We supply trolley trains to builders of assembly lines, who sell them on as part of their own plant.
Their customers now ask for a low battery tug that pulls such a train along a floor line without a driver.

1. It tows 1000 kg of trolleys on castors at 3 km/h or more. It starts on the level and passes slopes of up to 1 per cent.
2. The first trolley has a tow loop: a bar 25 mm thick, 170 to 215 mm above the floor, between cheeks about 300 mm apart. At 190 mm height the train puts up to 450 N of pull, 600 N of push and 190 N of side force on the tug. Over changes of slope the bar rides up to 25 mm higher and 60 mm lower.
3. The tug lets go of the train by itself, and by hand with the power off. A lost train stops it.
4. The line is a black stripe between two white ones, with bends down to 1 m radius and some square corners. The trolleys are 0.7 to 1.1 m long.
5. It stops before it touches anybody in its path. ISO 3691-4 applies.
6. Our service partners stock 24 V parts and 300 W drives. It tows the full load for 2.6 h without a halt (two of our longest rounds), and works an eight-hour shift at half duty with one hour of breaks. One person swaps the battery without tools; it weighs 15 kg at most.
7. Limits: 600 mm wide, 1700 mm long with its coupling, 400 mm high (coupling controls 800 mm), 140 kg.
8. Floors are smooth, indoors and mopped nightly.
9. We need 80 a year at about €9,000 each, with €4,000 for all tooling.
10. The maker is a general machinery firm with machining, sheet-metal work, welding and assembly. Its suppliers cast, forge, mould and form plastics, cut gears, wind springs, coat, and build electronics.

The designer's answer:

**Grip comes before power**

1. *Forces.* With a rolling coefficient of 0.015, train and tug need 1120 × 9.81 × 0.015 = 165 N at the tyres. A rise of 1 per cent adds 110 N. Starting takes 450 N at the hook and about 20 N for the tug itself.

2. *Drive the rear wheels, steer one front wheel.* The starting pull, 190 mm high on a wheelbase of 610 mm, shifts 450 × 190 / 610 = 140 N from front to rear.
   - A driven front wheel would need 470 / 0.6 + 140 = 923 N on it, two thirds of the weight of even a 140 kg tug.
   - Two driven wheels that steer by their speeds need a second motor, controller, brake and safe encoder. That would add to a price that isn't costed yet.
   - With an estimated 61 per cent of 120 kg on the rear axle, the tyres hold 0.6 × (718 + 140) = 515 N.

3. *A steel body.* With that weight split, a tug under about 107 kg would slip at the start, so a light shell gains nothing. Moulds for hood and covers would also use up the €4,000. Hood and covers are folded from 2 mm steel; skirts and nose are 3 mm.

4. *A bought transaxle.* The 300 W motor, 40:1 gearing and differential give 30 N m at 75 rpm. On 250 mm tyres that is 240 N and 3.5 km/h; the peak of 80 N m gives 640 N. A 1 per cent rise takes 275 N, so it is allowed for short stretches only.

5. *Axle seats.* The axle's 56 mm square ends sit in notches of two 15 mm walls, under bars screwed to ledges. The screws clamp bar to wall, and their force bypasses the aluminium case. A rubber pad below takes up the play.

**Stopping with a tonne behind**

6. *Look ahead instead of touching.* Braking with 300 N unloads the rear axle by 93 N and leaves 0.6 × (718 − 93) = 375 N of grip. The stop takes 0.98² / (2 × 300 / 1120) = 1.8 m. A contact bumper would have to give way by that much. A safety laser scanner therefore looks out of a slot in the nose with a 3 m field. On a 0.5 per cent fall the stop needs 2.87 m with reserve, response time and tolerances. On a 1 per cent fall the speed is limited to 3 km/h, which needs 2.68 m.

7. *Control.* A programmable safety relay checks scanner, emergency stop and motor encoder. The motor slows the train; the spring brake parks it. A camera reads the stripe.

**A hook for pull, push and release**

8. *Hook from below.* A hook dropped over the bar would pull, but would need a second member to brake. Two U-shaped 6 mm plates do both: prongs in front of the bar, claws behind it. The claw's root strip is 12 mm high, and half the pull acts 26 mm above its middle: 225 × 26 / 144 + 225 / 72 = 44 MPa, in S355. The side force on one claw adds 190 × 32 / 72 = 84 MPa and some twist. Half the push bends the hook's 25 mm tube with 300 × 59 / 1,537 = 12 MPa.

9. *Spring up, power down.* The drawbar tilts on a pivot 184 mm high, only 6 mm under the pull. A spring presses 122 mm below the pivot with 360 N, or 44 N m. The hook's weight takes about 7 N m. A pull at the claws' very tips, 31 mm above the pivot, takes 14 N m. With the bar 25 mm up it takes 450 × 0.056 = 25 N m. There a spring of 260 N, enough on the level, would leave about 19 N m after the weight; the 100 N more make it 19 + 100 × 0.122 = 31 N m, which holds the hook up.

10. *Two ways to let go.* A 1000 N self-locking actuator draws the crank 20 mm forward and lowers the claws by about 60 mm, clear of the bar. It pulls with the head of a screw, which the crank can run ahead of, so the hand lever works without power. At the bottom the spring gives about 485 N, and the hand about 110 N.

11. *Corners and lost trains.* The hook swivels 105 degrees each way; a square corner needs 92. An inductive switch sees the drawbar while coupled and loses it when the empty hook rises to its stop.

**Turning the front wheel**

12. *Belt steering.* Turning on the spot takes about 0.6 × 460 N × 0.02 m = 5.5 N m. A planetary motor with 20 and 60 teeth gives 12 N m continuously at 90 degrees a second. The belt's peak pull is 17 / 0.0477 = 356 N. The motor shaft bears 500 N, so the slack run may then keep at most (500 − 356) / 2 = 72 N. A 1 m bend needs 31 degrees of steering; there are 60.

13. *Mop water.* The wheel turns in a tube welded to the floor, under a disc on the fork. The two taper roller bearings of the kingpin sit between lip seals.

**Energy in one hand**

14. *Lithium block.* Towing draws 165 × 0.98 / 0.7 + 53 = 284 W, and 294 W with 10 W kept for a sensor that watches above the scanner's slot. A 25.6 V, 36 Ah LiFePO4 block used to 80 per cent would give 737 Wh, or 2.5 h. The control therefore lets it run down to a tenth, which gives 829 Wh, or 2.8 h. Lead used to half its depth would need 2 × 2.6 × 294 = 1,530 Wh, some 44 kg at 35 Wh/kg. The block weighs 8.2 kg, the cassette about 11.5.

15. *Place.* Above the motor the cassette would reach about 490 mm. It stands between the axles, under a latched cover, and meets a floating plug as it is lowered.

16. *Cables.* Power leads are 6 mm² and run mostly on the left, signal looms mostly on the right, through grommets. The hood's loom has one plug at the control board and enough length to open the hood.

**Making 80 a year**

- Frame: mainly S235 plate, laser-cut; the main uprights have tenons in floor slots that locate them for welding; then painted.
- Hood and covers: DC01, laser-cut, folded, seams welded.
- Hitch and fork: laser-cut plate and sawn bar, welded, zinc plated. The pivot hole is reamed through both welded cheeks.
- Kingpin, hubs, bearing housing and latch knob: turned.
- Battery lid: vacuum-formed ABS, the only piece with a mould of its own.
- Bought: transaxle, wheels, steering motor, actuator, bearings, sensors, controls, battery, charging inlet and external charger.

**Assembly and service**

1. Weld and coat the frame; fit skirts, camera and scanner.
2. Build the steering unit on its bridge and bolt it in.
3. Fit pads, axle, clamps and hubs.
4. Slide in the hitch as one unit, on four screws; add the hook.
5. Fit the electrical plate, battery guides and looms.
6. Close the rear cover, then fit the wheels, since the cover reaches under the tyres.
7. Fit the hood, cassette and middle cover.

For service the hitch comes out under the closed rear cover, after two plugs and four screws.

**Check against the brief**

- 1000 kg: not shown for a straight start on a dry, level floor. 515 N of grip against 470 is under a tenth to spare, on an estimated axle load and friction; both must be measured, and ballast added if they fall short. A start in a bend is to be tested. Speed: 3.5 km/h on the level, of 3 asked, met. Slopes: to be tested. After a stop on a 1 per cent rise a full train makes the tyres slip by calculation: it takes 470 + 110 = 580 N, and they hold 0.6 × (718 + 171) = 533. About 10 kg over the rear axle must bring the rest; the model lacks them. The motor runs above its continuous rating there, so the longest rise must be worked out from its heating.
- Tow loop and loads: met by calculation on the level. Bar travel: met upwards by calculation, to be tested downwards. With the bar 25 mm up and the full pull at the claws' tips, 450 × 0.056 = 25 N m press the hook down, and spring less weight give about 31.
- Release, powered and by hand; lost train: to be tested.
- Line and bends: steering and swivel angles met; line reading to be tested.
- People: not met above the scanner's slot, to be tested at its height. By calculation 2.87 m are needed of 3, a small reserve. The scanner looks out between 41 and 80 mm above the floor and misses what overhangs, even the arm of someone kneeling beside the line. A second sensor must watch the path above the slot up to the height of the trolleys, at least the same 2.87 m ahead, and stop the tug; its type and reach have to be tested, and it adds to the price and to the battery's load. ISO 3691-4: to be tested.
- 24 V and 300 W: met.
- 2.6 h: not shown, to be tested, above all the start of a full train near a tenth of the charge. With an estimated 10 W for the second sensor the block, used to 90 per cent, gives 829 / 294 = 2.8 h when new. Cells aged to 92 per cent, or a little more drag than estimated, use up that reserve, so a larger block must be found within the 15 kg. With this one the sensor may take up to 829 / 2.6 − 284 = 35 W. Shift, with the sensor: 7 × 160 W = 1,120 Wh, of which the breaks return about 494, so it ends near 32 per cent; to be tested.
- Battery: about 11.5 kg of 15, no tools, met.
- Size: 509 of 600 wide over the cover's pulls, 1,508 of 1,700 long (1,551 with the hook turned), 341 of 400 high at the latch knob, lever under 710 of 800; met.
- Mass: 120 kg of 140, met.
- Mopped floors: not met while they are wet; friction, tyres and ballast are to be tested. A full start needs a friction of 470 / 858 = 0.55 and a stop 300 / 625 = 0.48, which a wet floor may not give. Speed and braking force are set at each site by the friction measured on its wet floor, so that the stop still fits into the 3 m field; if that means less than 3 km/h, or the start still slips, the tug needs tyres with more grip or ballast over the rear axle. All 20 kg left to the weight limit lower the start's 0.55 only to 470 / (858 + 196) = 0.45; if the tyres do not bring the rest, the tug must wait until the floor is dry. The model below has no answer for wet floors, no second sensor, no ballast for a start on a rise and no larger battery block, and no tug may be released until all four are in.
- Price and tooling: not costed; before release, quotes for 80 a year must be set against €9,000 each and €4,000 for tooling. One drive motor, flat-cut plates and a single forming tool serve them.

design.py (build123d, millimetres) builds the pieces and their assembly, and ends with product, the parts list, where each made piece names the folder of its shop programs. Its other words: bodies: what moves as one, the first standing still; joins: how the copies of a body hold; joints: a tree, each at 0 in the pose drawn; stops: copies that meet at the end of a range; couples: gears, screws, belts and cables; followers: pushed along until they touch; rolls: how it runs on the floor; springs: their two ends; order: each copy with the way it comes from, and how far; show: about six seconds of the product at work; along: threaded on before the wire is fixed; carries: the load of its use; yearly: how many are made in a year; spec: the ratings, loads, sizes and flows of such a product; drives: what moves each axis; tools: tool points with their payload; unit: two parts of one bought reducer or screw; harnesses: wires and cables with their ends, holds and runs, cut to length. Part 1 of 5:

FILE: design.py
"""Line-following tow tractor for trolley trains of 1000 kg.

Sizes are in vehicle coordinates: the origin lies on the floor under the middle of the drive axle, x runs aft and y to the right.
STANCE turns the whole vehicle into the product's frame, where the nose points to -y.
"""
import math
from collections import namedtuple

from build123d import *


def sin(degrees):
    return math.sin(math.radians(degrees))


def cos(degrees):
    return math.cos(math.radians(degrees))


def tan(degrees):
    return math.tan(math.radians(degrees))


def circle_of(count, diameter, start=0):
    return [(diameter / 2 * cos(start + 360 * k / count), diameter / 2 * sin(start + 360 * k / count)) for k in range(count)]


def corners_of(x, y):
    return [(-x, -y), (x, -y), (x, y), (-x, y)]


STANCE = Rot(0, 0, 90)
SIDES = (-1, 1)
UP, DOWN, FORE, AFT, LEFT, RIGHT = (0, 0, 1), (0, 0, -1), (-1, 0, 0), (1, 0, 0), (0, -1, 0), (0, 1, 0)
Bore = namedtuple("Bore", "kind d at along depth")  # kind: drill, ream, tap or blind tap

# Standard fasteners, by thread
PITCH = {3: 0.5, 4: 0.7, 5: 0.8, 6: 1, 8: 1.25, 10: 1.5, 12: 1.75, 16: 1.5}  # M16 x 1.5: the thread of panel connectors, EN 60423
CLEAR = {3: 3.4, 4: 4.5, 5: 5.5, 6: 6.6, 8: 9, 10: 11}
CAP_HEAD = {3: (5.5, 2.5), 4: (7, 3), 5: (8.5, 4), 6: (10, 5), 8: (13, 6), 10: (16, 8)}  # ISO 4762: head, key
BUTTON_HEAD = {3: (5.7, 1.65, 2), 4: (7.6, 2.2, 2.5), 5: (9.5, 2.75, 3), 6: (10.5, 3.3, 4)}  # ISO 7380: head, height, key
HEXAGON = {3: 5.5, 5: 8, 6: 10, 8: 13, 10: 16, 12: 18}
BOLT_HEAD = {6: 4, 8: 5.3}  # ISO 4017
LOCKNUT = {3: (2.4, 4), 8: (6.8, 9.2), 10: (8.4, 11.4), 12: (10.8, 14.4)}  # ISO 7040: hexagon, overall
CLINCH = {4: (5.4, 7.9, 2), 5: (6.4, 8.7, 2), 6: (8.7, 11, 4)}  # clinch nuts: hole, outside, height
PLUNGER_D, PLUNGER_L, PLUNGER_BALL, PLUNGER_STROKE = 10, 19, 6, 2  # ball plungers of swivel and latch
DETENT_HOLE, DETENT_GAP = 4.5, 0.5  # the ball's seat, and how far it lies from the plunger's nose
BALL_PRELOAD = PLUNGER_STROKE - DETENT_GAP - (PLUNGER_BALL - math.sqrt(PLUNGER_BALL ** 2 - DETENT_HOLE ** 2)) / 2

# Skin
HALF = 252.5
SKIRT_Z, ROOF_Z, SHOULDER_Z = 20, 314, 288
CREASE_Y = 110
FALL = (ROOF_Z - SHOULDER_Z) / (HALF - CREASE_Y)
KINK_X, HOOD_SLOPE, REAR_SLOPE = -645, 22, 2.5
SWEEP = 22  # of nose and tail, in plan
NOSE_X, NOSE_R = -794, 80  # side corner, tip radius
TAIL_X, TAIL_HALF, TAIL_R = 76, 218, 40
NOSE_APEX, TAIL_APEX = NOSE_X - HALF * tan(SWEEP), TAIL_X + TAIL_HALF * tan(SWEEP)
NOSE_SEAM, HOOD_SEAM, REAR_SEAM, SEAM = -663, -393, -162, 2
HOOD_END, REAR_START = HOOD_SEAM - SEAM / 2, REAR_SEAM + SEAM / 2
MIDDLE_X, MIDDLE_L = (HOOD_SEAM + REAR_SEAM) / 2, REAR_SEAM - HOOD_SEAM - SEAM
COVER_T, BAND_T = 2, 3
WELD_GAP = 0.15
BAND_Z, SKIRT_TOP = 169, 235
SLOT_Z, SLOT_END = (41, 80), -698
SCANNER_WELL_R, SCANNER_WELL_X = 72, (-808, -764)  # opening in the slot's floor, under the scanner: centre of its round end, rear edge
LAMP_WINDOW_Z, LAMP_WINDOW_ANGLE = (100, 116), 38
NOSE_PLUG_Y, NOSE_PLUG_Z, NOSE_PLUG_D = 156, 124, 25
HOOD_PLUG_X, HOOD_PLUG_Y, HOOD_PLUG_D = -616, 226, 22
TAB_Y, TAB_Z = (62, 100), 280  # fixing tabs of hood and rear cover
HOOD_TABS, REAR_TABS = [(-TAB_Y[1], -TAB_Y[0]), TAB_Y], [(-TAB_Y[1], TAB_Y[1])]
TAB_SCREWS = [(side * sum(TAB_Y) / 2, 293) for side in SIDES]
ARCH_R, ARCH_Y, ARCH_Z = 131, 166, 232
HITCH_GATE_Y, HITCH_GATE_Z = 66, 243  # the hitch is unbolted and drawn out through it with the cover on
PULL_X, PULL_Z, PULL_HOLE, PULL_FLANGE = -274, 167, (86, 28), (95, 36)
REST_SIZE = (120, 16, 8)  # strips on which the middle cover sits
RIB_PITCH, RIB_Z, RIB_R = 100, 280, 2.5  # ribs across its roof: spacing, lower edge, corners
HOOD_PULL_X, HOOD_PULL_SIZE, HOOD_PULL_RIB, HOOD_PULL_PITCH = -428, (22, 44, 3), (14, 12), 30

# Frame
DECK_Z, FLOOR_T = 30, 6
FRAME_HALF = HALF - BAND_T
WALL_X, WALL_T, WALL_Z = -697, 3, 165  # scanner wall: front face, thickness, top
GUARD_T = 5
SIDE_T, SIDE_Z = 4, 110
INSIDE_Y = FRAME_HALF - SIDE_T
BULKHEAD_T, BULKHEAD_GAP = 4, 6
FRONT_BULKHEAD_X, REAR_BULKHEAD_X = HOOD_END - COVER_T - BULKHEAD_T, REAR_START + COVER_T  # front faces
BAY_X = REAR_BULKHEAD_X + BULKHEAD_T
AXLE_WALL_Y, AXLE_WALL_T, AXLE_WALL_Z = 150, 15, 250
TAIL_PLATE_X, TAIL_PLATE_T = 88, 12  # rear face
TAIL_LUG_Y, TAIL_LUG_SIZE, TAIL_SCREW_Z = 100, (30, 36, 6), 52
POST_T, POST_W, POST_Z, POST_TIP, HOOD_LUG_T = 5, 40, 254, 212, 3
MOTOR_HATCH = ((75, 170), (130, 150))  # in the rear bulkhead, to reach brushes, brake and encoder: middle, size
TAIL_GATE, TAIL_LOOM_Y = (156, 90), 69  # in the tail plate, for the hitch's actuator and the loom beside it: width, top
SKIRT_STUDS = [(-565, 50), (-650, 90), (-440, 70)]
GROMMET_D, GROMMET_BORE = 28, 19
WALL_GROMMET = (226, 100)
FRONT_GROMMETS = [(-226, 100), (-176, 72), (226, 100)]
REAR_GROMMETS = [(-122, 55), (122, 55)]
TENON_L, TENON_DEPTH, TENON_PLAY = 30, 5, 0.25  # each upright plate stands in slots of the floor, which locate it for welding
BULKHEAD_TENON_Y, WALL_TENON_Y, TAIL_TENON_Y = 60, 150, 107
SIDE_TENON_X, AXLE_TENON_X = (-560, -280), (-110, 30)

# Drive
WHEEL_D, WHEEL_W, TREAD_BLOCKS, TREAD_GROOVE = 250, 80, 36, 7
SIDEWALL_RIB, SIDEWALL_RIB_R = (109, 37), 1.5  # radius and offset of its centre
AXLE_Z, WHEEL_Y = WHEEL_D / 2, HALF - WHEEL_W / 2
RIM_D, RIM_SEAT_D, RIM_T, RIM_BORE = 127, 104, 2, 32
RIM_STEP_D, RIM_STEP, RIM_HOLE_D = 86, 5, 4
WHEEL_BOLTS, RIM_HOLES = (circle_of(5, 68, start) for start in (0, 36))
SHAFT_D, SEAT_D = 25, 20  # wheel seat for a key DIN 6885 A 6 x 6
WHEEL_KEY, WHEEL_KEY_Z, WHEEL_KEYWAY = (6, 28), -17, (3.5, 2.8)  # keyway depth in shaft and hub
HUB_FLANGE_D, HUB_BOSS_D, HUB_Z = 84, 40, (-38, -12, -RIM_T, 4)  # from the wheel's middle plane
AXLE_BOSS, AXLE_END_Y = 56, 170  # square ends of the axle case
AXLE_SHOULDER, AXLE_FLOAT = (66, 8), 0.5  # its shoulders lie between the axle walls
# Each clamp is screwed down with 15 N m on the ledges of its wall, so that the screws' force passes the axle case by.
# The tractor's weight and a rubber pad hold the case up against it, with 1.1 kN in all: 16 MPa in the wall round the bearing.
CLAMP_SIZE, CLAMP_PITCH = (108, 15, 25), 84
AXLE_PAD_SIZE, AXLE_PAD_SQUEEZE = (48, AXLE_WALL_T, 6), 1  # 50 Shore A
LEDGE_Z, AXLE_PAD_Z = AXLE_Z + AXLE_BOSS / 2, AXLE_Z - AXLE_BOSS / 2 - AXLE_PAD_SIZE[2] + AXLE_PAD_SQUEEZE
GEAR_Y = (-133, -63)
MOTOR_AT, LAYSHAFT_AT = (-85, 50), (-38, 51.5)  # x and z from the axle
MOTOR_D, MOTOR_L, BRAKE_L, ENCODER_L = 100, 138, 36, 30
FINAL_RATIO, DRIVE_RATIO = 7, 40
MOTOR_POSTS = [(0, -MOTOR_D / 2 - 8, z) for z in (25, 50)]
BRAKE_SOCKET, ENCODER_SOCKET = (0, 51, 24), (0, 40, ENCODER_L / 2)
ENCODER_D, RELEASE_L, RELEASE_TURN = 56, 60, 20  # the brake's hand release is reached from the battery bay, through the hatch

# Steering
STEER_X, STEER_RANGE = -610, 60
FRONT_WHEEL_D, FRONT_WHEEL_W, FRONT_HUB_L, FRONT_AXLE_D = 125, 40, 50, 15
FRONT_RIM_D, FRONT_BOSS_D, FRONT_WALL, FRONT_BEARING = 105, 45, 5.6, (35, 11)  # bearings 6202
WELL_D = 146
SPLASH_Z = 128  # top of the wheel box
FORK_T, FORK_W, CROWN_Z, CROWN_T = 6, 50, 133, 10
FORK_GAP, FORK_TENON = FRONT_HUB_L + 0.3, (24, 8)  # notches in the crown set the gap
HORN_L, HORN_W = 68, 20
STOP_POST_D, STOP_POST_L, STOP_POST_R, STOP_POST_ANGLE = 14, 64, 62, 79
BRIDGE_Z, BRIDGE_T, BRIDGE_W, BRIDGE_Y, BRIDGE_FOOT, BRIDGE_BEND = 200, 5, 100, (-100, 170), 40, 8  # BRIDGE_Z: underside
BRIDGE_TOP = BRIDGE_Z + BRIDGE_T
BRIDGE_BOLTS = [(x, y + side * 26) for side, y in zip(SIDES, BRIDGE_Y) for x in (-30, 30)]
BRIDGE_DOWELS, BRIDGE_DOWEL = [(0, y) for _, y in BRIDGE_BOLTS[::2]], (6, 12)
TAPER_BORE, TAPER_OD, TAPER_T, TAPER_LAND = 20, 47, 15.25, 12  # bearings 30204
COLLAR_D, COLLAR_L, SPACER_L = 30, 13, 11  # collar and spacer each run in a shaft seal 30 x 47 x 7
KINGPIN_Z = CROWN_Z + CROWN_T
LOWER_CUP_Z = KINGPIN_Z + COLLAR_L + TAPER_T
UPPER_CUP_Z = LOWER_CUP_Z + TAPER_LAND
PULLEY_Z, PULLEY_L, PULLEY_HUB_L = UPPER_CUP_Z + TAPER_T + SPACER_L, 20, 8
NUT_Z, NUT_L = PULLEY_Z + PULLEY_L + PULLEY_HUB_L, 9.6  # self-locking nut GUK 20 x 1: it stands free on top and sets the bearings through pulley and spacer
KINGPIN_THREAD, KINGPIN_L, RING_SEAT_D, RING_FLAT = (93, 106.5), 126, 15, (0.5, 10)  # the flat keeps the angle ring's zero: depth, length
PULLEY_KEY, PULLEY_KEY_Z, PULLEY_KEYWAY = (6, 22), 80.5, (3.5, 2.8)  # DIN 6885 A 6 x 6
PINION_SHAFT_D, PINION_KEY, PINION_KEYWAY = 12, (4, 16), (2.5, 1.8)  # DIN 6885 A 4 x 4
PINION_Z = PULLEY_Z - BRIDGE_Z  # the shaft's shoulder; the belt pulls 10 above it, with 250 N rated and 360 N peak
PINION_END, PINION_KEY_Z = PINION_Z + PULLEY_L - 0.5, PINION_Z + PULLEY_L / 2
HOUSING_D, HOUSING_L, HOUSING_FLANGE, HOUSING_PILOT = 60, 53, (88, 12), (56, 7)
HOUSING_SCREWS = circle_of(4, 74, 45)
BELT_PITCH, BELT_TEETH, BELT_W, BIG_TEETH, SMALL_TEETH = 5, 90, 15, 60, 20  # HTD 5M
BELT_CENTRES, BELT_TAKE_UP = 120.78, 3
GEAR_MOTOR_D, GEAR_MOTOR_L, GEAR_MOTOR_BOSS = 52, 140, 26
GEAR_MOTOR_CIRCLE = 42
GEAR_MOTOR_SCREWS = circle_of(4, GEAR_MOTOR_CIRCLE)
RING_D, READER_Z, READER_SIZE = 40.74, 250, (35, 25, 10)
READER_Y = -RING_D / 2 - 0.2
READER_SCREWS = [(x, READER_Y - 17) for x in (-14, 14)]
READER_BRACKET_Y, READER_BRACKET_W = (-86, -57, -26), 44
READER_BRACKET_SCREWS, READER_TRIM = [(x, -76) for x in (-12, 12)], 3  # slots set the reader's air gap
# The reader's bracket stands ahead of the housing on an unloaded tongue of the bridge, so that it tilts with the kingpin and the gap stays as set.
READER_TURN, READER_TONGUE = Rot(0, 0, -90), (54, 5)  # tongue: width, corners
BRACKET_T = 3

# Hitch. The first trolley carries a tow loop: a bar 25 thick between two cheeks. The bar lies in the throats of two U-shaped plates:
# their prongs brake it, their claws pull it over its whole height, and the cheeks, outside the claws, take the side force in a bend.
# To couple, lever or actuator lowers the hook, the trolley is pushed up to the prongs, and the spring lifts the claws behind the bar.
# Coupled, the hook follows the bar 25 up and 60 down where the floor's slope changes; empty, it rises 60 to its stop.
STARTING_PULL, BRAKING_PUSH, SIDE_PUSH, TOW_Z = 450, 600, 190, 190  # newtons that 1000 kg of trolleys may put on the hook, and the height at which they act
LOOP_Z = (170, 215)
BAR, HITCH_Z = 25, 184
PIVOT_X, PIVOT_D, RISE, TILT = 230, 12, 10, 11  # the pull runs nearly through the pivot; degrees up and down
DRAWBAR_X = (108, 521)
SWIVEL_X, SWIVEL_D = 495, 12
SWIVEL_DETENT_R = 18  # a detent of 0.7 N m keeps the empty hook straight
HOOK_X, HOOK_HALF, HOOK_WALL, HOOK_PIN_Y = 550, 106, 2.5, 37
LUG_T, LUG_GAP, LUG_HALF, LUG_NECK, WEB_T = 5, 25.6, 55, 21, 8
LUG_BOTTOM, LUG_TOP = (HITCH_Z + side * (LUG_GAP / 2 + LUG_T) for side in SIDES)
SWIVEL_HEAD, SWIVEL_PIN_L = (20, 13), 68
SWIVEL_GROOVE = (10, 1.3, LUG_GAP + 2 * LUG_T + 0.4)  # for an E-clip DIN 6799 under the lower lug: diameter, width, place
PRONG_W, PRONG_T, PRONG_Z, PRONG_TIP = 20, 6, (158, 270), (7, 44)  # the tip falls back, so that it does not shove the bar as the hook sinks
PRONG_HOLE = (5, 166)  # it hangs by this for plating: diameter, height
# The hook swings 105 degrees each way, until a prong's heel meets the drawbar 119 from the pin.
# With trolleys 0.7 to 1.1 m long, a square corner at full lock takes 92 at most, and a U-turn on the line's least radius of 1 m takes 90.
PRONG_HEEL = (HOOK_X - BAR / 2 - SWIVEL_X, HOOK_HALF + PRONG_T)
SWIVEL_RANGE = round(math.degrees(math.atan2(*PRONG_HEEL) + math.acos(BAR / 2 / math.hypot(*PRONG_HEEL))), 1)
CLAW_X, CLAW_W, CLAW_LEAD_IN = HOOK_X + 44, (24, 10), (2, 4)  # face, width at root and tip
LEVER_X, LEVER_D, LEVER_L, LEVER_LEAN = 348, 20, 508, 9.4
GRIP_L, GRIP_END = 108, 6
BAIL_L, BAIL_Z, BAIL_TURN = 36, (5, -58), 159
BASE_T, BASE_HALF, BASE_Z = 8, 55, (32, 240)
SHELF_X, SHELF_W, SHELF_T = -58, 80, 6  # carries the actuator, so that the hitch comes out as one unit
SHELF_Z = BASE_Z[0] + SHELF_T
BASE_FACE = TAIL_PLATE_X + BASE_T
HITCH_BOLTS = [(y, z) for y in (-40, 40) for z in (110, 210)]
CHEEK_T, CHEEK_GAP, CHEEK_Z, CHEEK_R = 6, 28, (112, 233), 22
STOP_X, STOP_W = 115, 20
STOP_Z = HITCH_Z + (PIVOT_X - STOP_X) * tan(TILT) + BAR / 2 / cos(TILT)
# The stop under the drawbar's front end carries a buffer, which catches it when the spring throws the empty hook up.
BUFFER_D, BUFFER_H, BUFFER_PLATE, BUFFER_STUD, BUFFER_ARM = 20, 20, (18, 1.5), (6, 10), 111  # plate and stud: diameter, length; arm: from the pivot
CRANK_T, CRANK_X, CRANK_HALF, CRANK_SLOT = 12, 210, 25, (12, -9, 4)  # CRANK_X: rear face; slot: width, lowest and highest centre
ROD_Z, ROD_D, STROKE = 62, 18, (-30, 20)  # actuator: run out for towing, drawn in to uncouple; at 0 it just takes hold of the crank
PULL_SCREW_L = 80
ROD_END = CRANK_X - PULL_SCREW_L
ACTUATOR_MOTOR_Y, ACTUATOR_MOTOR_L = 38, 42
ACTUATOR_SOCKET = (ACTUATOR_MOTOR_L + 3, ACTUATOR_MOTOR_Y, ROD_Z - SHELF_Z)
# Both plugs of the hitch sit behind its base, in the gate of the tail band: with them and four screws undone, it slides out under the cover.
HITCH_SOCKET_Z = (-10, 5, 18)  # inner end, top of the hexagon, mouth
# The switch looks through the right cheek at the drawbar's flank, which covers it from about 6 degrees up (36 at the claws) to the lower stop.
# So it is on over all the travel of a coupled hook, and off only when the empty hook has risen to its stop.
SWITCH_X, SWITCH_Z, SWITCH_D, SWITCH_GAP, SWITCH_FLANGE = 142, HITCH_Z + 5, 12, 2, 4
SWITCH_SCREWS, SWITCH_SOCKET = (-17, 17), (0, -17, -17)
# 360 N hold the claws up against the starting pull even at their tips and with the bar 25 up, and 240 N are left on the stop. The crank's seat rises 7.6 at most, and the coils have 10 round the pull screw.
SPRING_D, SPRING_WIRE, SPRING_COILS, SPRING_FREE, SPRING_SEAT, CRANK_SEAT = 38, 4, 12, 175, 3, 5
SPRING_X = BASE_FACE - SPRING_SEAT
SPRING_L = CRANK_X - CRANK_T + CRANK_SEAT - SPRING_X
ACTUATOR_SCREWS = [(x, y) for x in (-45, 50) for y in (-30, 30)]

# Sensors
SCANNER_X, SCANNER_Z, SCANNER_BACK = -826, 43, 53
SCANNER_SCREWS = [(y, 125) for y in (-28, 28)]
SCANNER_BRACKET_HALF, SCANNER_BRACKET_FOOT, SCANNER_BRACKET_Z = 55, 40, (95, 150)
SCANNER_FOOT_SCREWS = [(y, z) for y in (-83, 83) for z in (107, 138)]
SCANNER_SOCKET = (36, 61, 92)
CAMERA_SIZE, CAMERA_Z = (50, 64, 45), 98
CAMERA_SOCKET = (-CAMERA_SIZE[0] / 2, 20, CAMERA_SIZE[2] + 8)
CAMERA_SCREWS = [(y, 136) for y in (-20, 20)]
SHROUD_L, SHROUD_HALF, SHROUD_Z = 60, 44, 94
SENSOR_TRIM = 6  # length of the setting slots

# Battery cassette
BLOCK = (138, 229, 208)  # LiFePO4, 25.6 V 36 Ah, in a 22NF case
BLOCK_POST_D, BLOCK_POSTS = 6, [(-50, y, BLOCK[2]) for y in (-92, 92)]  # minus, plus
PACK_X, TRAY_T, LINER_GAP, PAD_GAP = MIDDLE_X, 2, 2, 8
TRAY_HALF, TRAY_WALL_Z, EAR_Z = [size / 2 + LINER_GAP + TRAY_T for size in BLOCK[:2]], 128, 138
STRAP_Z, STRAP_T, STRAP_W, STRAP_HALF, STRAP_SCREW_Y = BLOCK[2] + PAD_GAP, 4, 60, 150, 140
STRAP_FOOT = EAR_Z - STRAP_Z + STRAP_T
STRAP_SCREWS = corners_of(17, STRAP_SCREW_Y)
PAD_SIZE = (56, 100, 12)  # foam, squeezed by a third
LINER_SIZE, LINER_Z = (28, 124, 3), 22  # foam, squeezed by a third: it takes up the scatter of the block
HANDLE_PITCH = 122
LID_SIZE, LID_T, LID_R, LID_DRAFT = (148, 290, 31), 2.2, (10, 4), 4  # inside; radii in plan and at the top
LID_HOLES = [(0, side * HANDLE_PITCH / 2) for side in SIDES] + [(side * 45, 0) for side in SIDES]  # handle screws, vents
GUIDE_T, GUIDE_W, GUIDE_Z, GUIDE_FLARE, CORNER_GUIDE_Y = 4, 44, (104, 128), 12, 58  # they have centred the tray before it passes the fixed plug
# The guides are set round a gauge in the finished frame and screwed down through slots, with a key 300 long. The play takes 0.3 of the tray's size and half a degree of a bend.
GUIDE_PLAY, GUIDE_FOOT, GUIDE_TRIM = 1.5, 31, 3
GUIDE_SCREWS = [(22, y) for y in (-12, 12)]
GUIDE_X, GUIDE_Y = (half + GUIDE_PLAY for half in TRAY_HALF)
TRAY_KEY, TRAY_KEY_AT = (18, 6, 30), (17, 10)  # passes between the rear guides; the wrong way round it lands on the middle one in front
PLUG_X, PLUG_Z, PLUG_SIZE, PLUG_LAP, PLUG_PITCH, PLUG_HOLE_Z = -50, 85, (36, 16, 48), 15, 19, 20  # SB50
PLUG_SINK = 3.2
WELL_NUT_D, WELL_NUT_L, WELL_NUT_FLANGE = 8, 11.4, (11, 1.2)  # the fixed half floats on two rubber nuts
PLUG_Y = -TRAY_HALF[1] - 1 - PLUG_SIZE[1] / 2
PLUG_BRACKET_W, PLUG_BRACKET_FOOT = 44, 34
PLUG_BRACKET_SCREWS = [(x, -22) for x in (-12, 12)]
PACK_FUSE_X, PACK_FUSE_Z, PACK_FUSE_SIZE, PACK_FUSE_STUDS = PLUG_X, 88, (44, 44, 14), [(0, -16), (0, 16)]

# Charging inlet, flush in the right skirt
INLET_X, INLET_Z, INLET_D, INLET_L, INLET_PLAY = -480, 165, 38, 34, 0.6
INLET_FLANGE, INLET_STUDS = (80, 42, 4), [(side * 32, 0) for side in SIDES]
INLET_GROOVE, INLET_CONTACTS = (27, 33, 15), circle_of(3, 14, 180)  # for the plug's shroud: inside, outside, floor

# Latch of the middle cover
LATCH_X, KNOB_D, KNOB_H, KNOB_GROOVE = -18, 48, 31, (42, 13, 22)
LATCH_SCREWS = circle_of(4, 60, 45)
LATCH_BEARING_D, LATCH_FLANGE, LATCH_BEARING_L = 24, (74, 14), 25
STEM_D, STEM_FLATS, WAVE_GAP, WAVE_RING, SHIM_T = 12, 9, 0.8, (12.2, 18, 0.2), 0.5
ARM_L, ARM_W, ARM_T, LATCH_TURN = 162, 20, 4, 16
ARM_SWEEP = (-(LATCH_X - REAR_BULKHEAD_X - 1) * tan(LATCH_TURN) - ARM_W / 2 / cos(LATCH_TURN), ARM_W / 2)  # across the rear bulkhead
ARM_Z = 1 - LATCH_BEARING_L - SHIM_T - WAVE_GAP - ARM_T  # underside, from the roof
KEEPER_X, KEEPER_W, KEEPER_T = (-215, -190, -166), 40, 3
LATCH_PLAY = 2  # below and above the arm
LATCH_DETENT_R = 24  # 0.9 N m keep it shut

# Controls; places on the plate are measured along the hood's slope from the plate's middle, which lies at PLATE_U from the kink
PLATE_U, PLATE_SIZE, PLATE_WINDOW = -121, (150, 220, 2), (124, 184)
PLATE_SCREWS = corners_of(68, 103)
PANEL_HOLE, GAUGE_HOLE, DOME_HOLE = 22.3, 52.4, 30.4  # IEC 60947-5-1 for 22 and 30 mm devices
BUTTONS = {"Stop": (-42, 67), "Start": (-42, -67), "Reset": (24, 67), "Uncouple": (24, -67)}
SELECTOR_AT, GAUGE_AT, LEGEND_STEP = (-42, 0), (31, 0), 28
LENS_SEAT = [(21, 10), (21, 7), (22, 7), (22, 5)]  # beads by which the lamp's lens and sounder snap in: radius, height
SOUNDER_SEAT = [(8, 36), (8, 33), (9, 33), (9, 31)]
KEY_AT, DOME_AT, PALM_AT = (-783, -185), (-708, -185), (-733, 185)
TERMINALS, GAUGE_SOCKET = (15, 0, -36), (12, 0, -34)  # where the wires leave a control and the gauge

# Electrical plate
TRAY_X, E_PLATE_SIZE, E_STANDOFF = -469, (126, 410, 5), 8
E_PLATE_Z = DECK_Z + E_STANDOFF + E_PLATE_SIZE[2]
E_PLATE_SCREWS = corners_of(54, 196)
FUSE_Y, CONTACTOR_Y, CONTROLLER_Y, RELAY_Y, BOARD_Y = -180, -138, -72, -4, 106
FUSE_SCREWS, CONTACTOR_SCREWS = [(-36, 0), (36, 0)], [(-38, 0), (38, 0)]
CONTROLLER_SCREWS, RAIL_SCREWS = corners_of(54, 28), [(0, -18), (0, 18)]
FUSE_POSTS, CONTACTOR_POSTS = [(x, 0, 22) for x in (15, -15)], [(x, 0, 42) for x in (-15, 15)]  # in, out
CONTROLLER_POSTS = [(x, 4, 42) for x in (-36, -12, 12, 36)]  # M1, M2, B+, B-
FUSE_TAB, COIL_TABS, CONTROLLER_TAB, CONTROLLER_SOCKET = (0, -10, 22), (0, -14, 42), (40, 27, 36), (15, 27, 42)
MIRROR_TABS, INHIBIT_TAB, RELAY_SOCKET_Y = (-6, 14, 42), (-2, -24, CONTROLLER_TAB[2]), 11
RAIL_H, RELAY_SIZE, RELAY_SHOULDER = 7.5, (100, 45, 112), (15, 20)  # top-hat rail EN 60715, 35 x 7.5
SPEED_SOCKET = ((RELAY_SIZE[0] - RELAY_SHOULDER[0]) / 2, 0, RELAY_SIZE[2] - RELAY_SHOULDER[1])
BOARD_SIZE, BOARD_STANDOFF = (110, 156, 1.6), 10
BOARD_SCREWS = [(x, y) for x in (-50, 50) for y in (-73, 0, 73)]
BOARD_Z = E_PLATE_Z + BOARD_STANDOFF
SOCKETS = {  # on the control board: middle, turn, and the nets from pin 1 on
    "J1": ((41, 20), 90, "BAT GND"),
    "J2": ((-41, -36), 90, "KEY +24V TEST1 STOP1 TEST2 STOP2 TEST1 MODE TEST2 MODE_N TEST2 HALT +24V START +24V RESET +24V UNCOUPLE +24V GND +24V LAMP SOUNDER GND"),
    "J3": ((41, -28), 90, "+24V GND TEST1 STOP1 TEST2 STOP2 OSSD1 OSSD2 RESET MODE MODE_N HALT HITCHED EMPTY TACHO_A TACHO_B FIELD_A FIELD_B SAFE DRIVE VM GND"),
    "J4": ((24, 66), 0, "HITCH_A HITCH_B SAFE BRAKE +24V BRAKE_SET +24V EMPTY GND HITCHED"),
    "J5": ((-24, 66), 0, "+24V OSSD1 GND OSSD2 WARN FIELD_A FIELD_B +24V BUS_A GND BUS_B GND"),
    "J6": ((-41, 22), 90, "STEER_A STEER_B +5V GND BUS_A BUS_B"),
    "J7": ((41, -58), 90, "+24V GND BUS_A BUS_B SAFE COIL BRAKE_SET GND"),
}


def roof(x, y):
    """The point of the roof's outer face above x, y."""
    drop = FALL * max(abs(y) - CREASE_Y, 0) + tan(HOOD_SLOPE) * max(KINK_X - x, 0) + tan(REAR_SLOPE) * max(x - REAR_START, 0)
    return Vector(x, y, ROOF_Z - drop)


def facet(x, y):
    """The roof's plane at that point."""
    along, across = roof(x + 1, y) - roof(x, y), roof(x, y + 1) - roof(x, y)
    return Plane(roof(x, y), x_dir=along, z_dir=along.cross(across))


def nose_x(y):
    return NOSE_APEX + abs(y) * tan(SWEEP)


def tail_x(y):
    return TAIL_APEX - abs(y) * tan(SWEEP)


def nose_face(y, z):
    return Plane((nose_x(y), y, z), x_dir=UP, z_dir=(-cos(SWEEP), math.copysign(sin(SWEEP), y), 0))


def tail_face(y, z):
    return Plane((tail_x(y), y, z), x_dir=UP, z_dir=(cos(SWEEP), math.copysign(sin(SWEEP), y), 0))


def on(point, axis=UP, x=None):
    """The place at a point whose z runs along the axis."""
    return Plane(point, x_dir=x, z_dir=axis).location


def spot(place, point):
    return list((place * Pos(*point)).position)


def way(place, direction):
    return list(Vector(spot(place, direction)) - place.position)


# Places of the sub-assemblies
PANEL = facet(KINK_X + PLATE_U * cos(HOOD_SLOPE), 0).location
CONTROLS = {name: PANEL * Pos(*at, PLATE_SIZE[2]) for name, at in {**BUTTONS, "Selector": SELECTOR_AT}.items()}
GAUGE = PANEL * Pos(*GAUGE_AT, PLATE_SIZE[2])
KEY, DOME, PALM = (facet(*at).location for at in (KEY_AT, DOME_AT, PALM_AT))
LATCH = facet(LATCH_X, 0).location
AXLE = Pos(0, 0, AXLE_Z)
MOTOR = on((MOTOR_AT[0], GEAR_Y[1], AXLE_Z + MOTOR_AT[1]), RIGHT, AFT)
BRAKE, ENCODER = MOTOR * Pos(0, 0, MOTOR_L), MOTOR * Pos(0, 0, MOTOR_L + BRAKE_L)
LAYSHAFT = on((LAYSHAFT_AT[0], GEAR_Y[1], AXLE_Z + LAYSHAFT_AT[1]), RIGHT, AFT)
WHEELS = [on((0, side * WHEEL_Y, AXLE_Z), (0, side, 0), UP) for side in SIDES]
STEER = Pos(STEER_X, 0, 0)
FRONT_WHEEL = on((STEER_X, 0, FRONT_WHEEL_D / 2), RIGHT)
GEAR_MOTOR = Pos(STEER_X, BELT_CENTRES, BRIDGE_Z)
LEVER = Pos(LEVER_X, 0, HITCH_Z + BAR / 2) * Rot(0, -LEVER_LEAN, 0)
SHELF = Pos(0, 0, SHELF_Z)
BUFFER = Pos(PIVOT_X, 0, HITCH_Z) * Rot(0, -RISE, 0) * Pos(-BUFFER_ARM, 0, -BAR / 2 - BUFFER_H)
HITCH_SWITCH = on((SWITCH_X, CHEEK_GAP / 2 + CHEEK_T, SWITCH_Z), LEFT, AFT)
HITCH_SOCKET = on((BASE_FACE, ACTUATOR_MOTOR_Y, ROD_Z), AFT, UP)
LOCK_PIN = Pos(HOOK_X, -HOOK_PIN_Y, LUG_TOP) * Rot(0, 0, BAIL_TURN)
SCANNER = Pos(SCANNER_X, 0, SCANNER_Z)
PACK = Pos(PACK_X, 0, DECK_Z)
BATTERY = PACK * Pos(0, 0, TRAY_T)
STRAP = PACK * Pos(0, 0, STRAP_Z + TRAY_T)
PACK_PLUG = PACK * Pos(PLUG_X, PLUG_Y, PLUG_Z)
PACK_FUSE = PACK * on((PACK_FUSE_X, TRAY_HALF[1] + 1, PACK_FUSE_Z), RIGHT, AFT)
PLUG_BRACKET = PACK * Pos(PLUG_X, PLUG_Y - PLUG_SIZE[1] / 2 - WELL_NUT_FLANGE[1], 0)
WELL_NUTS = [on((side * PLUG_PITCH / 2, 0, PLUG_Z - PLUG_HOLE_Z), RIGHT) for side in SIDES]
INLET = on((INLET_X, FRAME_HALF, INLET_Z), LEFT, UP)
E_PLATE = Pos(TRAY_X, 0, E_PLATE_Z)
FUSE, CONTACTOR, CONTROLLER, RELAY = (E_PLATE * Pos(0, y, 0) for y in (FUSE_Y, CONTACTOR_Y, CONTROLLER_Y, RELAY_Y))
BOARD = Pos(TRAY_X, BOARD_Y, BOARD_Z)
GUIDES = [PACK * Rot(0, 0, turn) * Pos(out, along) for turn, out, along in (
    (180, GUIDE_X, 0), (180, GUIDE_X, CORNER_GUIDE_Y), (0, GUIDE_X, -CORNER_GUIDE_Y), (0, GUIDE_X, CORNER_GUIDE_Y), (-90, GUIDE_Y, 0), (90, GUIDE_Y, 0))]
DETENTS = [on((SWIVEL_X + SWIVEL_DETENT_R, 0, LUG_BOTTOM + LUG_T + DETENT_GAP), DOWN), LATCH * on((-LATCH_DETENT_R, 0, ARM_Z + ARM_T + DETENT_GAP), DOWN)]
UNIT_SCREWS = [(x, y0 + y) for y0, holes in ((FUSE_Y, FUSE_SCREWS), (CONTACTOR_Y, CONTACTOR_SCREWS), (CONTROLLER_Y, CONTROLLER_SCREWS)) for x, y in holes]
TIES = {  # self-adhesive tie mounts: the copy they stick to, place, facing, run of the loom
    "nose": ("Nose band-1", (-750, FRAME_HALF, 108), LEFT, FORE),
    "right side": ("Frame side-2", (-560, INSIDE_Y, 98), LEFT, AFT),
    "right corner": ("Frame side-2", (-420, INSIDE_Y, 98), LEFT, AFT),
    "left side": ("Frame side-1", (-450, -INSIDE_Y, 98), RIGHT, AFT),
    "bulkhead right": ("Front bulkhead-1", (FRONT_BULKHEAD_X, 45, 195), FORE, (0, -1, 1)),
    "bulkhead left": ("Front bulkhead-1", (FRONT_BULKHEAD_X, -60, 190), FORE, (0, -1, -1)),
    "bulkhead side": ("Front bulkhead-1", (FRONT_BULKHEAD_X, 140, 185), FORE, LEFT),
    "bay left": ("Floor-1", (-270, -180, DECK_Z), UP, (2, 1, 0)),
    "bay right": ("Floor-1", (-270, 180, DECK_Z), UP, (2, -1, 0)),
    "axle left": ("Rear bulkhead-1", (BAY_X, -30, 130), AFT, UP),
    "axle right": ("Floor-1", (-116, 120, DECK_Z), UP, AFT),
    "tail floor": ("Floor-1", (45, TAIL_LOOM_Y, DECK_Z), UP, AFT),
    "tail plate": ("Tail plate-1", (TAIL_PLATE_X, TAIL_LOOM_Y, 105), AFT, UP),
    "bridge": ("Steering bridge-1", (STEER_X + 39, 100, BRIDGE_TOP), UP, RIGHT),
    "hood left": ("Hood-1", (-615, -70, ROOF_Z - COVER_T), DOWN, AFT),
    "hood right": ("Hood-1", (-615, 60, ROOF_Z - COVER_T), DOWN, AFT),
    **{name: ("Hood-1", spot(place, (0, 0, -COVER_T)), way(place, DOWN), way(place, AFT))
       for name, place in (("slope left", facet(-690, -135).location), ("slope right", facet(-690, 135).location))},
    "hood": ("Hood-1", (-520, -10, ROOF_Z - COVER_T), DOWN, AFT),
    "charge right": ("Front bulkhead-1", (FRONT_BULKHEAD_X, 130, 240), FORE, LEFT),
    "charge middle": ("Front bulkhead-1", (FRONT_BULKHEAD_X, -15, 250), FORE, LEFT),
    "charge left": ("Front bulkhead-1", (FRONT_BULKHEAD_X, -130, 195), FORE, (0, -1, -2)),
}

# Holes that are drilled, reamed or tapped, each in its piece's coordinates
FLOOR_BORES = [Bore("tap", d, (x, y, DECK_Z), DOWN, FLOOR_T) for d, holes in (
    (6, [(STEER_X + x, y) for x, y in BRIDGE_BOLTS]),
    (5, [(TRAY_X + x, y) for x, y in E_PLATE_SCREWS] + [spot(PLUG_BRACKET, at)[:2] for at in PLUG_BRACKET_SCREWS]),
    (5, [spot(place, at)[:2] for place in GUIDES for at in GUIDE_SCREWS])) for x, y in holes]
FLOOR_BORES += [Bore("ream", BRIDGE_DOWEL[0], (STEER_X + x, y, DECK_Z), DOWN, FLOOR_T) for x, y in BRIDGE_DOWELS]
SHELF_BORES = [Bore("tap", 5, (x, y, 0), DOWN, SHELF_T) for x, y in ACTUATOR_SCREWS]
BULKHEAD_BORES = [Bore("tap", 4, (0, y, z), AFT, BULKHEAD_T) for y, z in TAB_SCREWS]
AXLE_WALL_BORES = [Bore("blind tap", 8, (side * CLAMP_PITCH / 2, 0, LEDGE_Z), DOWN, 17) for side in SIDES]
TAIL_PLATE_BORES = [Bore("tap", 10, (0, y, z), FORE, TAIL_PLATE_T) for y, z in HITCH_BOLTS]
TAIL_LUG_BORES = [Bore("tap", 5, (0, 0, 0), DOWN, TAIL_LUG_SIZE[2])]
POST_BORES = [Bore("tap", 5, (HOOD_PLUG_Y, 0, POST_Z), DOWN, POST_T)]
CLAMP_BORES = [Bore("drill", CLEAR[8], (side * CLAMP_PITCH / 2, 0, CLAMP_SIZE[2]), DOWN, CLAMP_SIZE[2]) for side in SIDES]
HUB_BORES = [Bore("tap", 6, (x, y, HUB_Z[2]), DOWN, HUB_Z[2] - HUB_Z[1]) for x, y in WHEEL_BOLTS]
BRIDGE_BORES = [Bore("tap", 5, (READER_TURN * Pos(x, y, BRIDGE_TOP)).position, DOWN, BRIDGE_T) for x, y in READER_BRACKET_SCREWS]
HOUSING_BORES = [Bore("tap", 6, (x, y, 0), DOWN, HOUSING_FLANGE[1]) for x, y in HOUSING_SCREWS]
FRONT_AXLE_BORES = [Bore("blind tap", 8, (0, 0, side * FRONT_HUB_L / 2), (0, 0, -side), 13) for side in SIDES]
READER_BRACKET_BORES = [Bore("tap", 3, (x, y, READER_Z), DOWN, BRACKET_T) for x, y in READER_SCREWS]
CHEEK_BORES = [Bore("ream", PIVOT_D, (PIVOT_X, -CHEEK_T / 2, HITCH_Z), RIGHT, CHEEK_T)]
STOP_BORES = [Bore("tap", BUFFER_STUD[0], (STOP_W / 2, 0, CHEEK_T), DOWN, CHEEK_T)]
SWITCH_BORES = [Bore("tap", 4, (SWITCH_X + x, CHEEK_T / 2, SWITCH_Z), LEFT, CHEEK_T) for x in SWITCH_SCREWS]
BASE_BORES = [Bore("tap", 16, (BASE_T, ACTUATOR_MOTOR_Y, ROD_Z), FORE, BASE_T)]
DRAWBAR_BORES = [Bore("ream", 14, (0, -BAR / 2, 0), RIGHT, BAR), Bore("ream", 16, (SWIVEL_X - PIVOT_X, 0, BAR / 2), DOWN, BAR),
                 Bore("tap", PLUNGER_D, (SWIVEL_X + SWIVEL_DETENT_R - PIVOT_X, 0, BAR / 2), DOWN, BAR)]
LUG_BORES = [Bore("ream", SWIVEL_D, (0, 0, LUG_T), DOWN, LUG_T), Bore("drill", DETENT_HOLE, (SWIVEL_DETENT_R, 0, LUG_T), DOWN, LUG_T)]
SWIVEL_PIN_BORES = [Bore("drill", 3.2, (0, -SWIVEL_D / 2, 6 - SWIVEL_PIN_L), RIGHT, SWIVEL_D)]
HOOK_BORES = [Bore("drill", 8.3, (0, side * HOOK_PIN_Y, BAR / 2), DOWN, BAR) for side in SIDES]
LID_BORES = [Bore("drill", 7, (x, y, LID_T), DOWN, LID_T) for x, y in LID_HOLES]
ARM_BORES = [Bore("drill", DETENT_HOLE, (-LATCH_DETENT_R, 0, ARM_T), DOWN, ARM_T)]
KNOB_BORES = [Bore("blind tap", 5, (0, 0, ARM_Z + 0.2), UP, 11)]
LATCH_BEARING_BORES = [Bore("tap", d, (x, y, -COVER_T), DOWN, LATCH_FLANGE[1]) for d, holes in ((4, LATCH_SCREWS), (PLUNGER_D, [(-LATCH_DETENT_R, 0)])) for x, y in holes]
E_PLATE_BORES = [Bore("tap", d, (x, y, 0), DOWN, E_PLATE_SIZE[2]) for d, holes in (
    (4, UNIT_SCREWS + [(x, RELAY_Y + y) for x, y in RAIL_SCREWS]),
    (3, [(x, BOARD_Y + y) for x, y in BOARD_SCREWS])) for x, y in holes]
GEAR_MOTOR_BORES = [Bore("tap", 5, (x, y, 0), DOWN, 10) for x, y in GEAR_MOTOR_SCREWS]
SCANNER_BORES = [Bore("tap", 5, (SCANNER_BACK, y, z - SCANNER_Z), FORE, 9) for y, z in SCANNER_SCREWS]
CAMERA_BORES = [Bore("tap", 5, (0, y, z - CAMERA_Z), FORE, 9) for y, z in CAMERA_SCREWS]
ROD_BORES = [Bore("tap", 8, (0, 0, 0), DOWN, 16)]
BIG_PULLEY_BORES = [Bore("tap", 6, (-25, 0, PULLEY_L + PULLEY_HUB_L / 2), AFT, 16)]
PINION_BORES = [Bore("tap", 4, (0, 0, PINION_END), DOWN, 11)]
RING_BORES = [Bore("tap", 4, (13.5, 0, 14), FORE, 6.5)]


def steps(*rows, edge=0.5):
    """A turned contour as (radius, z), from rows of (diameter, from z, to z). Outside corners are chamfered; a negative edge is for a bore."""
    points = []
    for k, (d, low, high) in enumerate(rows):
        proud = [not 0 <= n < len(rows) or (d - rows[n][0]) / edge > 2 for n in (k - 1, k + 1)]
        points += [(d / 2 - edge, low), (d / 2, low + abs(edge))] if proud[0] else [(d / 2, low)]
        points += [(d / 2, high - abs(edge)), (d / 2 - edge, high)] if proud[1] else [(d / 2, high)]
    return points


# Turned contours
HUB_OUTSIDE = steps((HUB_BOSS_D, *HUB_Z[:2]), (HUB_FLANGE_D, *HUB_Z[1:3]), (RIM_BORE - 0.1, *HUB_Z[2:]))
HUB_INSIDE = steps((SEAT_D, HUB_Z[0], HUB_Z[3]), edge=-0.5)
KINGPIN_OUTSIDE = steps((TAPER_BORE - 0.2, 4 - CROWN_T, 0), (COLLAR_D, 0, COLLAR_L), (TAPER_BORE + 0.02, COLLAR_L, COLLAR_L + 15),
                        (TAPER_BORE - 0.01, COLLAR_L + 17, KINGPIN_THREAD[1]), (RING_SEAT_D - 0.02, KINGPIN_THREAD[1], KINGPIN_L), edge=0.8)
SPACER_OUTSIDE, SPACER_INSIDE = steps((COLLAR_D, 0, SPACER_L), edge=1), steps((TAPER_BORE + 0.05, 0, SPACER_L), edge=-0.5)
HOUSING_OUTSIDE = steps((HOUSING_D, -HOUSING_L, -HOUSING_FLANGE[1]), (HOUSING_FLANGE[0], -HOUSING_FLANGE[1], 0), (HOUSING_PILOT[0] - 0.3, 0, HOUSING_PILOT[1]))
HOUSING_INSIDE = steps((TAPER_OD - 0.03, -HOUSING_L, LOWER_CUP_Z - BRIDGE_Z), (TAPER_OD - 6, LOWER_CUP_Z - BRIDGE_Z, UPPER_CUP_Z - BRIDGE_Z),
                       (TAPER_OD - 0.03, UPPER_CUP_Z - BRIDGE_Z, HOUSING_PILOT[1]), edge=-0.8)
FRONT_AXLE_OUTSIDE = steps((FRONT_AXLE_D - 0.04, -FRONT_HUB_L / 2, FRONT_HUB_L / 2))
SWIVEL_PIN_OUTSIDE = steps((SWIVEL_D - 0.08, -SWIVEL_PIN_L, 0), (SWIVEL_HEAD[0], 0, SWIVEL_HEAD[1]), edge=1.5)
KNOB_OUTSIDE = steps((STEM_D - 0.1, ARM_Z + 0.2, 1), (KNOB_D, 1, 1 + KNOB_H), edge=1)
LATCH_BEARING_OUTSIDE = steps((LATCH_BEARING_D, 1 - LATCH_BEARING_L, -COVER_T - LATCH_FLANGE[1]), (LATCH_FLANGE[0], -COVER_T - LATCH_FLANGE[1], -COVER_T),
                              (LATCH_BEARING_D - 0.3, -COVER_T, 1))
LATCH_BEARING_INSIDE = steps((STEM_D, 1 - LATCH_BEARING_L, 1), edge=-0.5)


# Features that many pieces share

def outline(points, plane=Plane.XY, radius=0):
    with BuildSketch(plane) as sketch:
        with BuildLine():
            Polyline(*points, close=True)
        make_face()
        if radius:
            fillet(sketch.vertices(), radius)
    return sketch.sketch


def section(outside, inside=None):
    """The half section of a round piece, to be revolved about z."""
    inside = inside or [(0, outside[0][1]), (0, outside[-1][1])]
    return outline([*outside, *inside[::-1]], Plane.XZ)


def rod(d, low, high, place=Pos(), mode=Mode.ADD):
    with Locations(place * Pos(0, 0, (low + high) / 2)):
        Cylinder(d / 2, high - low, mode=mode)


def block(x, y, z, mode=Mode.ADD):
    """A box between two values on each axis; one number is a width about 0."""
    spans = [span if isinstance(span, tuple) else (-span / 2, span / 2) for span in (x, y, z)]
    with Locations(tuple(sum(span) / 2 for span in spans)):
        Box(*(abs(high - low) for low, high in spans), mode=mode)

def hexagon(flats, low, high, place=Pos(), mode=Mode.ADD):
    points = circle_of(6, flats / cos(30))
    extrude(outline(points, Plane(place).offset(low)), high - low, dir=Plane(place).z_dir, mode=mode)


def core_drill(d):
    return round(d - PITCH[d] + 0.01, 1)


def core_depth(bore):
    """How far the tap drill's full diameter goes into a blind hole."""
    return bore.depth + 3 * PITCH[bore.d]


def drill(bores):
    for bore in bores:
        place = on(bore.at, bore.along)
        rod(bore.d, 0, bore.depth, place, Mode.SUBTRACT)
        if bore.kind == "blind tap":
            core = core_drill(bore.d)
            rod(core, 0, core_depth(bore), place, Mode.SUBTRACT)
            with Locations(place * Pos(0, 0, core_depth(bore))):
                Cone(core / 2, 0, core / 2 / tan(59), align=(Align.CENTER, Align.CENTER, Align.MIN), mode=Mode.SUBTRACT)


def key_outline(width, length, plane=Plane.XY):
    with BuildSketch(plane) as sketch:
        SlotOverall(length, width)
    return sketch.sketch


def keyway(key, x, z):
    extrude(key_outline(*key, Plane((x, 0, z), x_dir=UP, z_dir=AFT)), key[0], mode=Mode.SUBTRACT)


def tenons(places, size):
    with Locations(*places):
        block(*size, (DECK_Z - TENON_DEPTH, DECK_Z))


def pierce(d, places, depth=6):
    for place in places:
        rod(d, -depth, depth, place, Mode.SUBTRACT)


def folded(panels, t, radii=None):
    """Sheet metal from its flats, each given by its corners on one face, the first anticlockwise as seen from that face.

    A flat is bent from the first earlier one with which it shares an edge, on an inner radius of t or radii[its number].
    Any other edge that it shares is a seam, where it stops short of its neighbour.
    """
    panels = [[Vector(p) for p in panel] for panel in panels]
    rim = lambda panel: list(zip(panel, panel[1:] + panel[:1]))
    meets = []
    for k, panel in enumerate(panels):
        shared = [(n, a, b) for n in range(k) for a, b in rim(panels[n]) if (a, b) in rim(panel) or (b, a) in rim(panel)]
        if shared and shared[0][1:] in rim(panel):
            panel.reverse()
        meets += [(n, k, a, b, order == 0) for order, (n, a, b) in enumerate(shared)]
    normals = [sum((a.cross(b) for a, b in rim(panel)), Vector()).normalized() for panel in panels]
    flats = [Face(Wire.make_polygon(panel)) for panel in panels]

    def set_back(k, a, b, depth):
        along = (b - a).normalized()
        inward = normals[k].cross(along)
        a, b = a - along * t, b + along * t
        flats[k] = flats[k].cut(Face(Wire.make_polygon([a - inward, b - inward, b + inward * depth, a + inward * depth]))).faces().sort_by(SortBy.AREA)[-1]
        return inward * depth

    bends = []
    for n, k, a, b, is_bend in meets:
        angle, radius = normals[n].get_angle(normals[k]), (radii or {}).get(k, t)
        convex = normals[n].cross(normals[k]).dot(b - a) > 0
        if is_bend:
            depth = (radius + t * convex) * tan(angle / 2)
            bends.append((n, k, a, b, set_back(n, a, b, depth), set_back(k, b, a, depth), angle, -radius - t if convex else radius))
        else:
            set_back(k, b, a, t * sin(angle) + WELD_GAP)
    solids = [Solid.extrude(flat, normal * -t) for flat, normal in zip(flats, normals)]
    for n, k, a, b, back_n, back_k, angle, centre in bends:
        along = (b - a).normalized()
        runs = [[(Vector(v) - a).dot(along) for v in flats[i].vertices() if (Vector(v) - a - back).cross(along).length < 1e-4] for i, back in ((n, back_n), (k, back_k))]
        start, end = (a + back_n + along * s for s in (max(map(min, runs)), min(map(max, runs))))
        edge = Face(Wire.make_polygon([start, end, end - normals[n] * t, start - normals[n] * t]))
        solids.append(Solid.revolve(edge, angle, Axis(start + normals[n] * centre, along if centre < 0 else -along)))
    return solids[0].fuse(*solids[1:], tol=1e-4)


def bent(path, plane, low, high, t, radius=None):
    """A bent strip: the path runs on one face, with the metal on its right; low and high are measured off the plane."""
    at = lambda point, depth: plane.from_local_coords((*point, depth))
    return folded([[at(a, low), at(a, high), at(b, high), at(b, low)] for a, b in zip(path, path[1:])], t, dict.fromkeys(range(len(path)), radius or t))


def above_band(apex, radius, half, facing):
    """What is cut from the top of the hood's brow or the tail band, square to its sheet, so that the roof lies on it."""
    centre = apex - facing * radius / cos(SWEEP)
    stations = [(centre + facing * radius * cos(turn), radius * sin(turn), turn) for turn in (0, SWEEP / 2, SWEEP + 1)]
    stations += [(apex - facing * y * tan(SWEEP), y, SWEEP) for y in (CREASE_Y, half + 5)]
    wires = []
    for x, y, turn in [(x, -y, -turn) for x, y, turn in stations[:0:-1]] + stations:
        edge, out = roof(x, y) - Vector(0, 0, COVER_T + 0.05), Vector(facing * cos(turn), sin(turn), 0) * 5
        wires.append(Wire.make_polygon([edge - out, edge + out, edge + out + Vector(0, 0, 60), edge - out + Vector(0, 0, 60)]))
    return Solid.make_loft(wires, ruled=True)


def tab_edge(x, spans):
    return [roof(x, y) for y in (-CREASE_Y, *sum(spans, ()), CREASE_Y)]


def tabs(x, spans):
    return [[roof(x, left), roof(x, right), (x, right, TAB_Z), (x, left, TAB_Z)] for left, right in spans]


def tab_cuts(x, spans):
    """Screw holes in the fixing tabs, and bend reliefs beside them."""
    pierce(CLEAR[4] + 1, [on((x, y, z), AFT) for y, z in TAB_SCREWS])
    with Locations(*[facet(x, y + side * COVER_T / 2) for span in spans for side, y in zip(SIDES, span)]):
        Box(6 * COVER_T, COVER_T, 4 * COVER_T, mode=Mode.SUBTRACT)


def round_socket(d, at, out):
    """For a sensor plug M8 (IEC 61076-2-104) or M12 (IEC 61076-2-101)."""
    rod(d, -d - 1, 0, on(at, out))


def micro_fit_socket(width, at, out, across=AFT):
    """For a two-row Molex Micro-Fit plug."""
    with Locations(on(at, out, across)):
        block(10, width + 2.8, (-8, 0))
        block(7.2, width, (-6.2, 0), Mode.SUBTRACT)


def soft_pad(length, width, thick):
    with BuildPart() as pad:
        with BuildSketch():
            RectangleRounded(length, width, 3)
        extrude(amount=-thick)
    return pad.part


def panel_holes(places):
    """22 mm holes with the notch that keeps a control from turning."""
    pierce(PANEL_HOLE, places)
    with Locations(*[place * Pos(11, 0, 0) for place in places]):
        Box(3.9, 3.2, 12, mode=Mode.SUBTRACT)


# Skin

def nose_wrap(end, low, high):
    plan = [(NOSE_APEX, 0), (NOSE_X, -HALF)], [(NOSE_APEX, 0), (NOSE_X, HALF)], [(NOSE_X, -HALF), (end, -HALF)], [(NOSE_X, HALF), (end, HALF)]
    return folded([[(*a, low), (*b, low), (*b, high), (*a, high)] for a, b in plan], BAND_T, {1: NOSE_R - BAND_T})


def make_nose_lip():
    with BuildPart() as lip:
        add(nose_wrap(SLOT_END, SKIRT_Z, SLOT_Z[0]))
    return lip.part


def make_nose_band():
    centre = NOSE_APEX + NOSE_R / cos(SWEEP)
    reach = NOSE_R + 10
    with BuildPart() as band:
        add(nose_wrap(NOSE_SEAM - SEAM / 2, SKIRT_Z, BAND_Z))
        block((NOSE_APEX, SLOT_END), 3 * HALF, (0, SLOT_Z[1]), Mode.SUBTRACT)  # the scanner looks out here
        wedge = [(centre, 0), *[(centre - reach, side * reach * tan(LAMP_WINDOW_ANGLE / 2)) for side in SIDES]]
        extrude(outline(wedge, Plane.XY.offset(LAMP_WINDOW_Z[0])), LAMP_WINDOW_Z[1] - LAMP_WINDOW_Z[0], dir=UP, mode=Mode.SUBTRACT)
        pierce(NOSE_PLUG_D, [nose_face(side * NOSE_PLUG_Y, NOSE_PLUG_Z).location for side in SIDES])
    return band.part
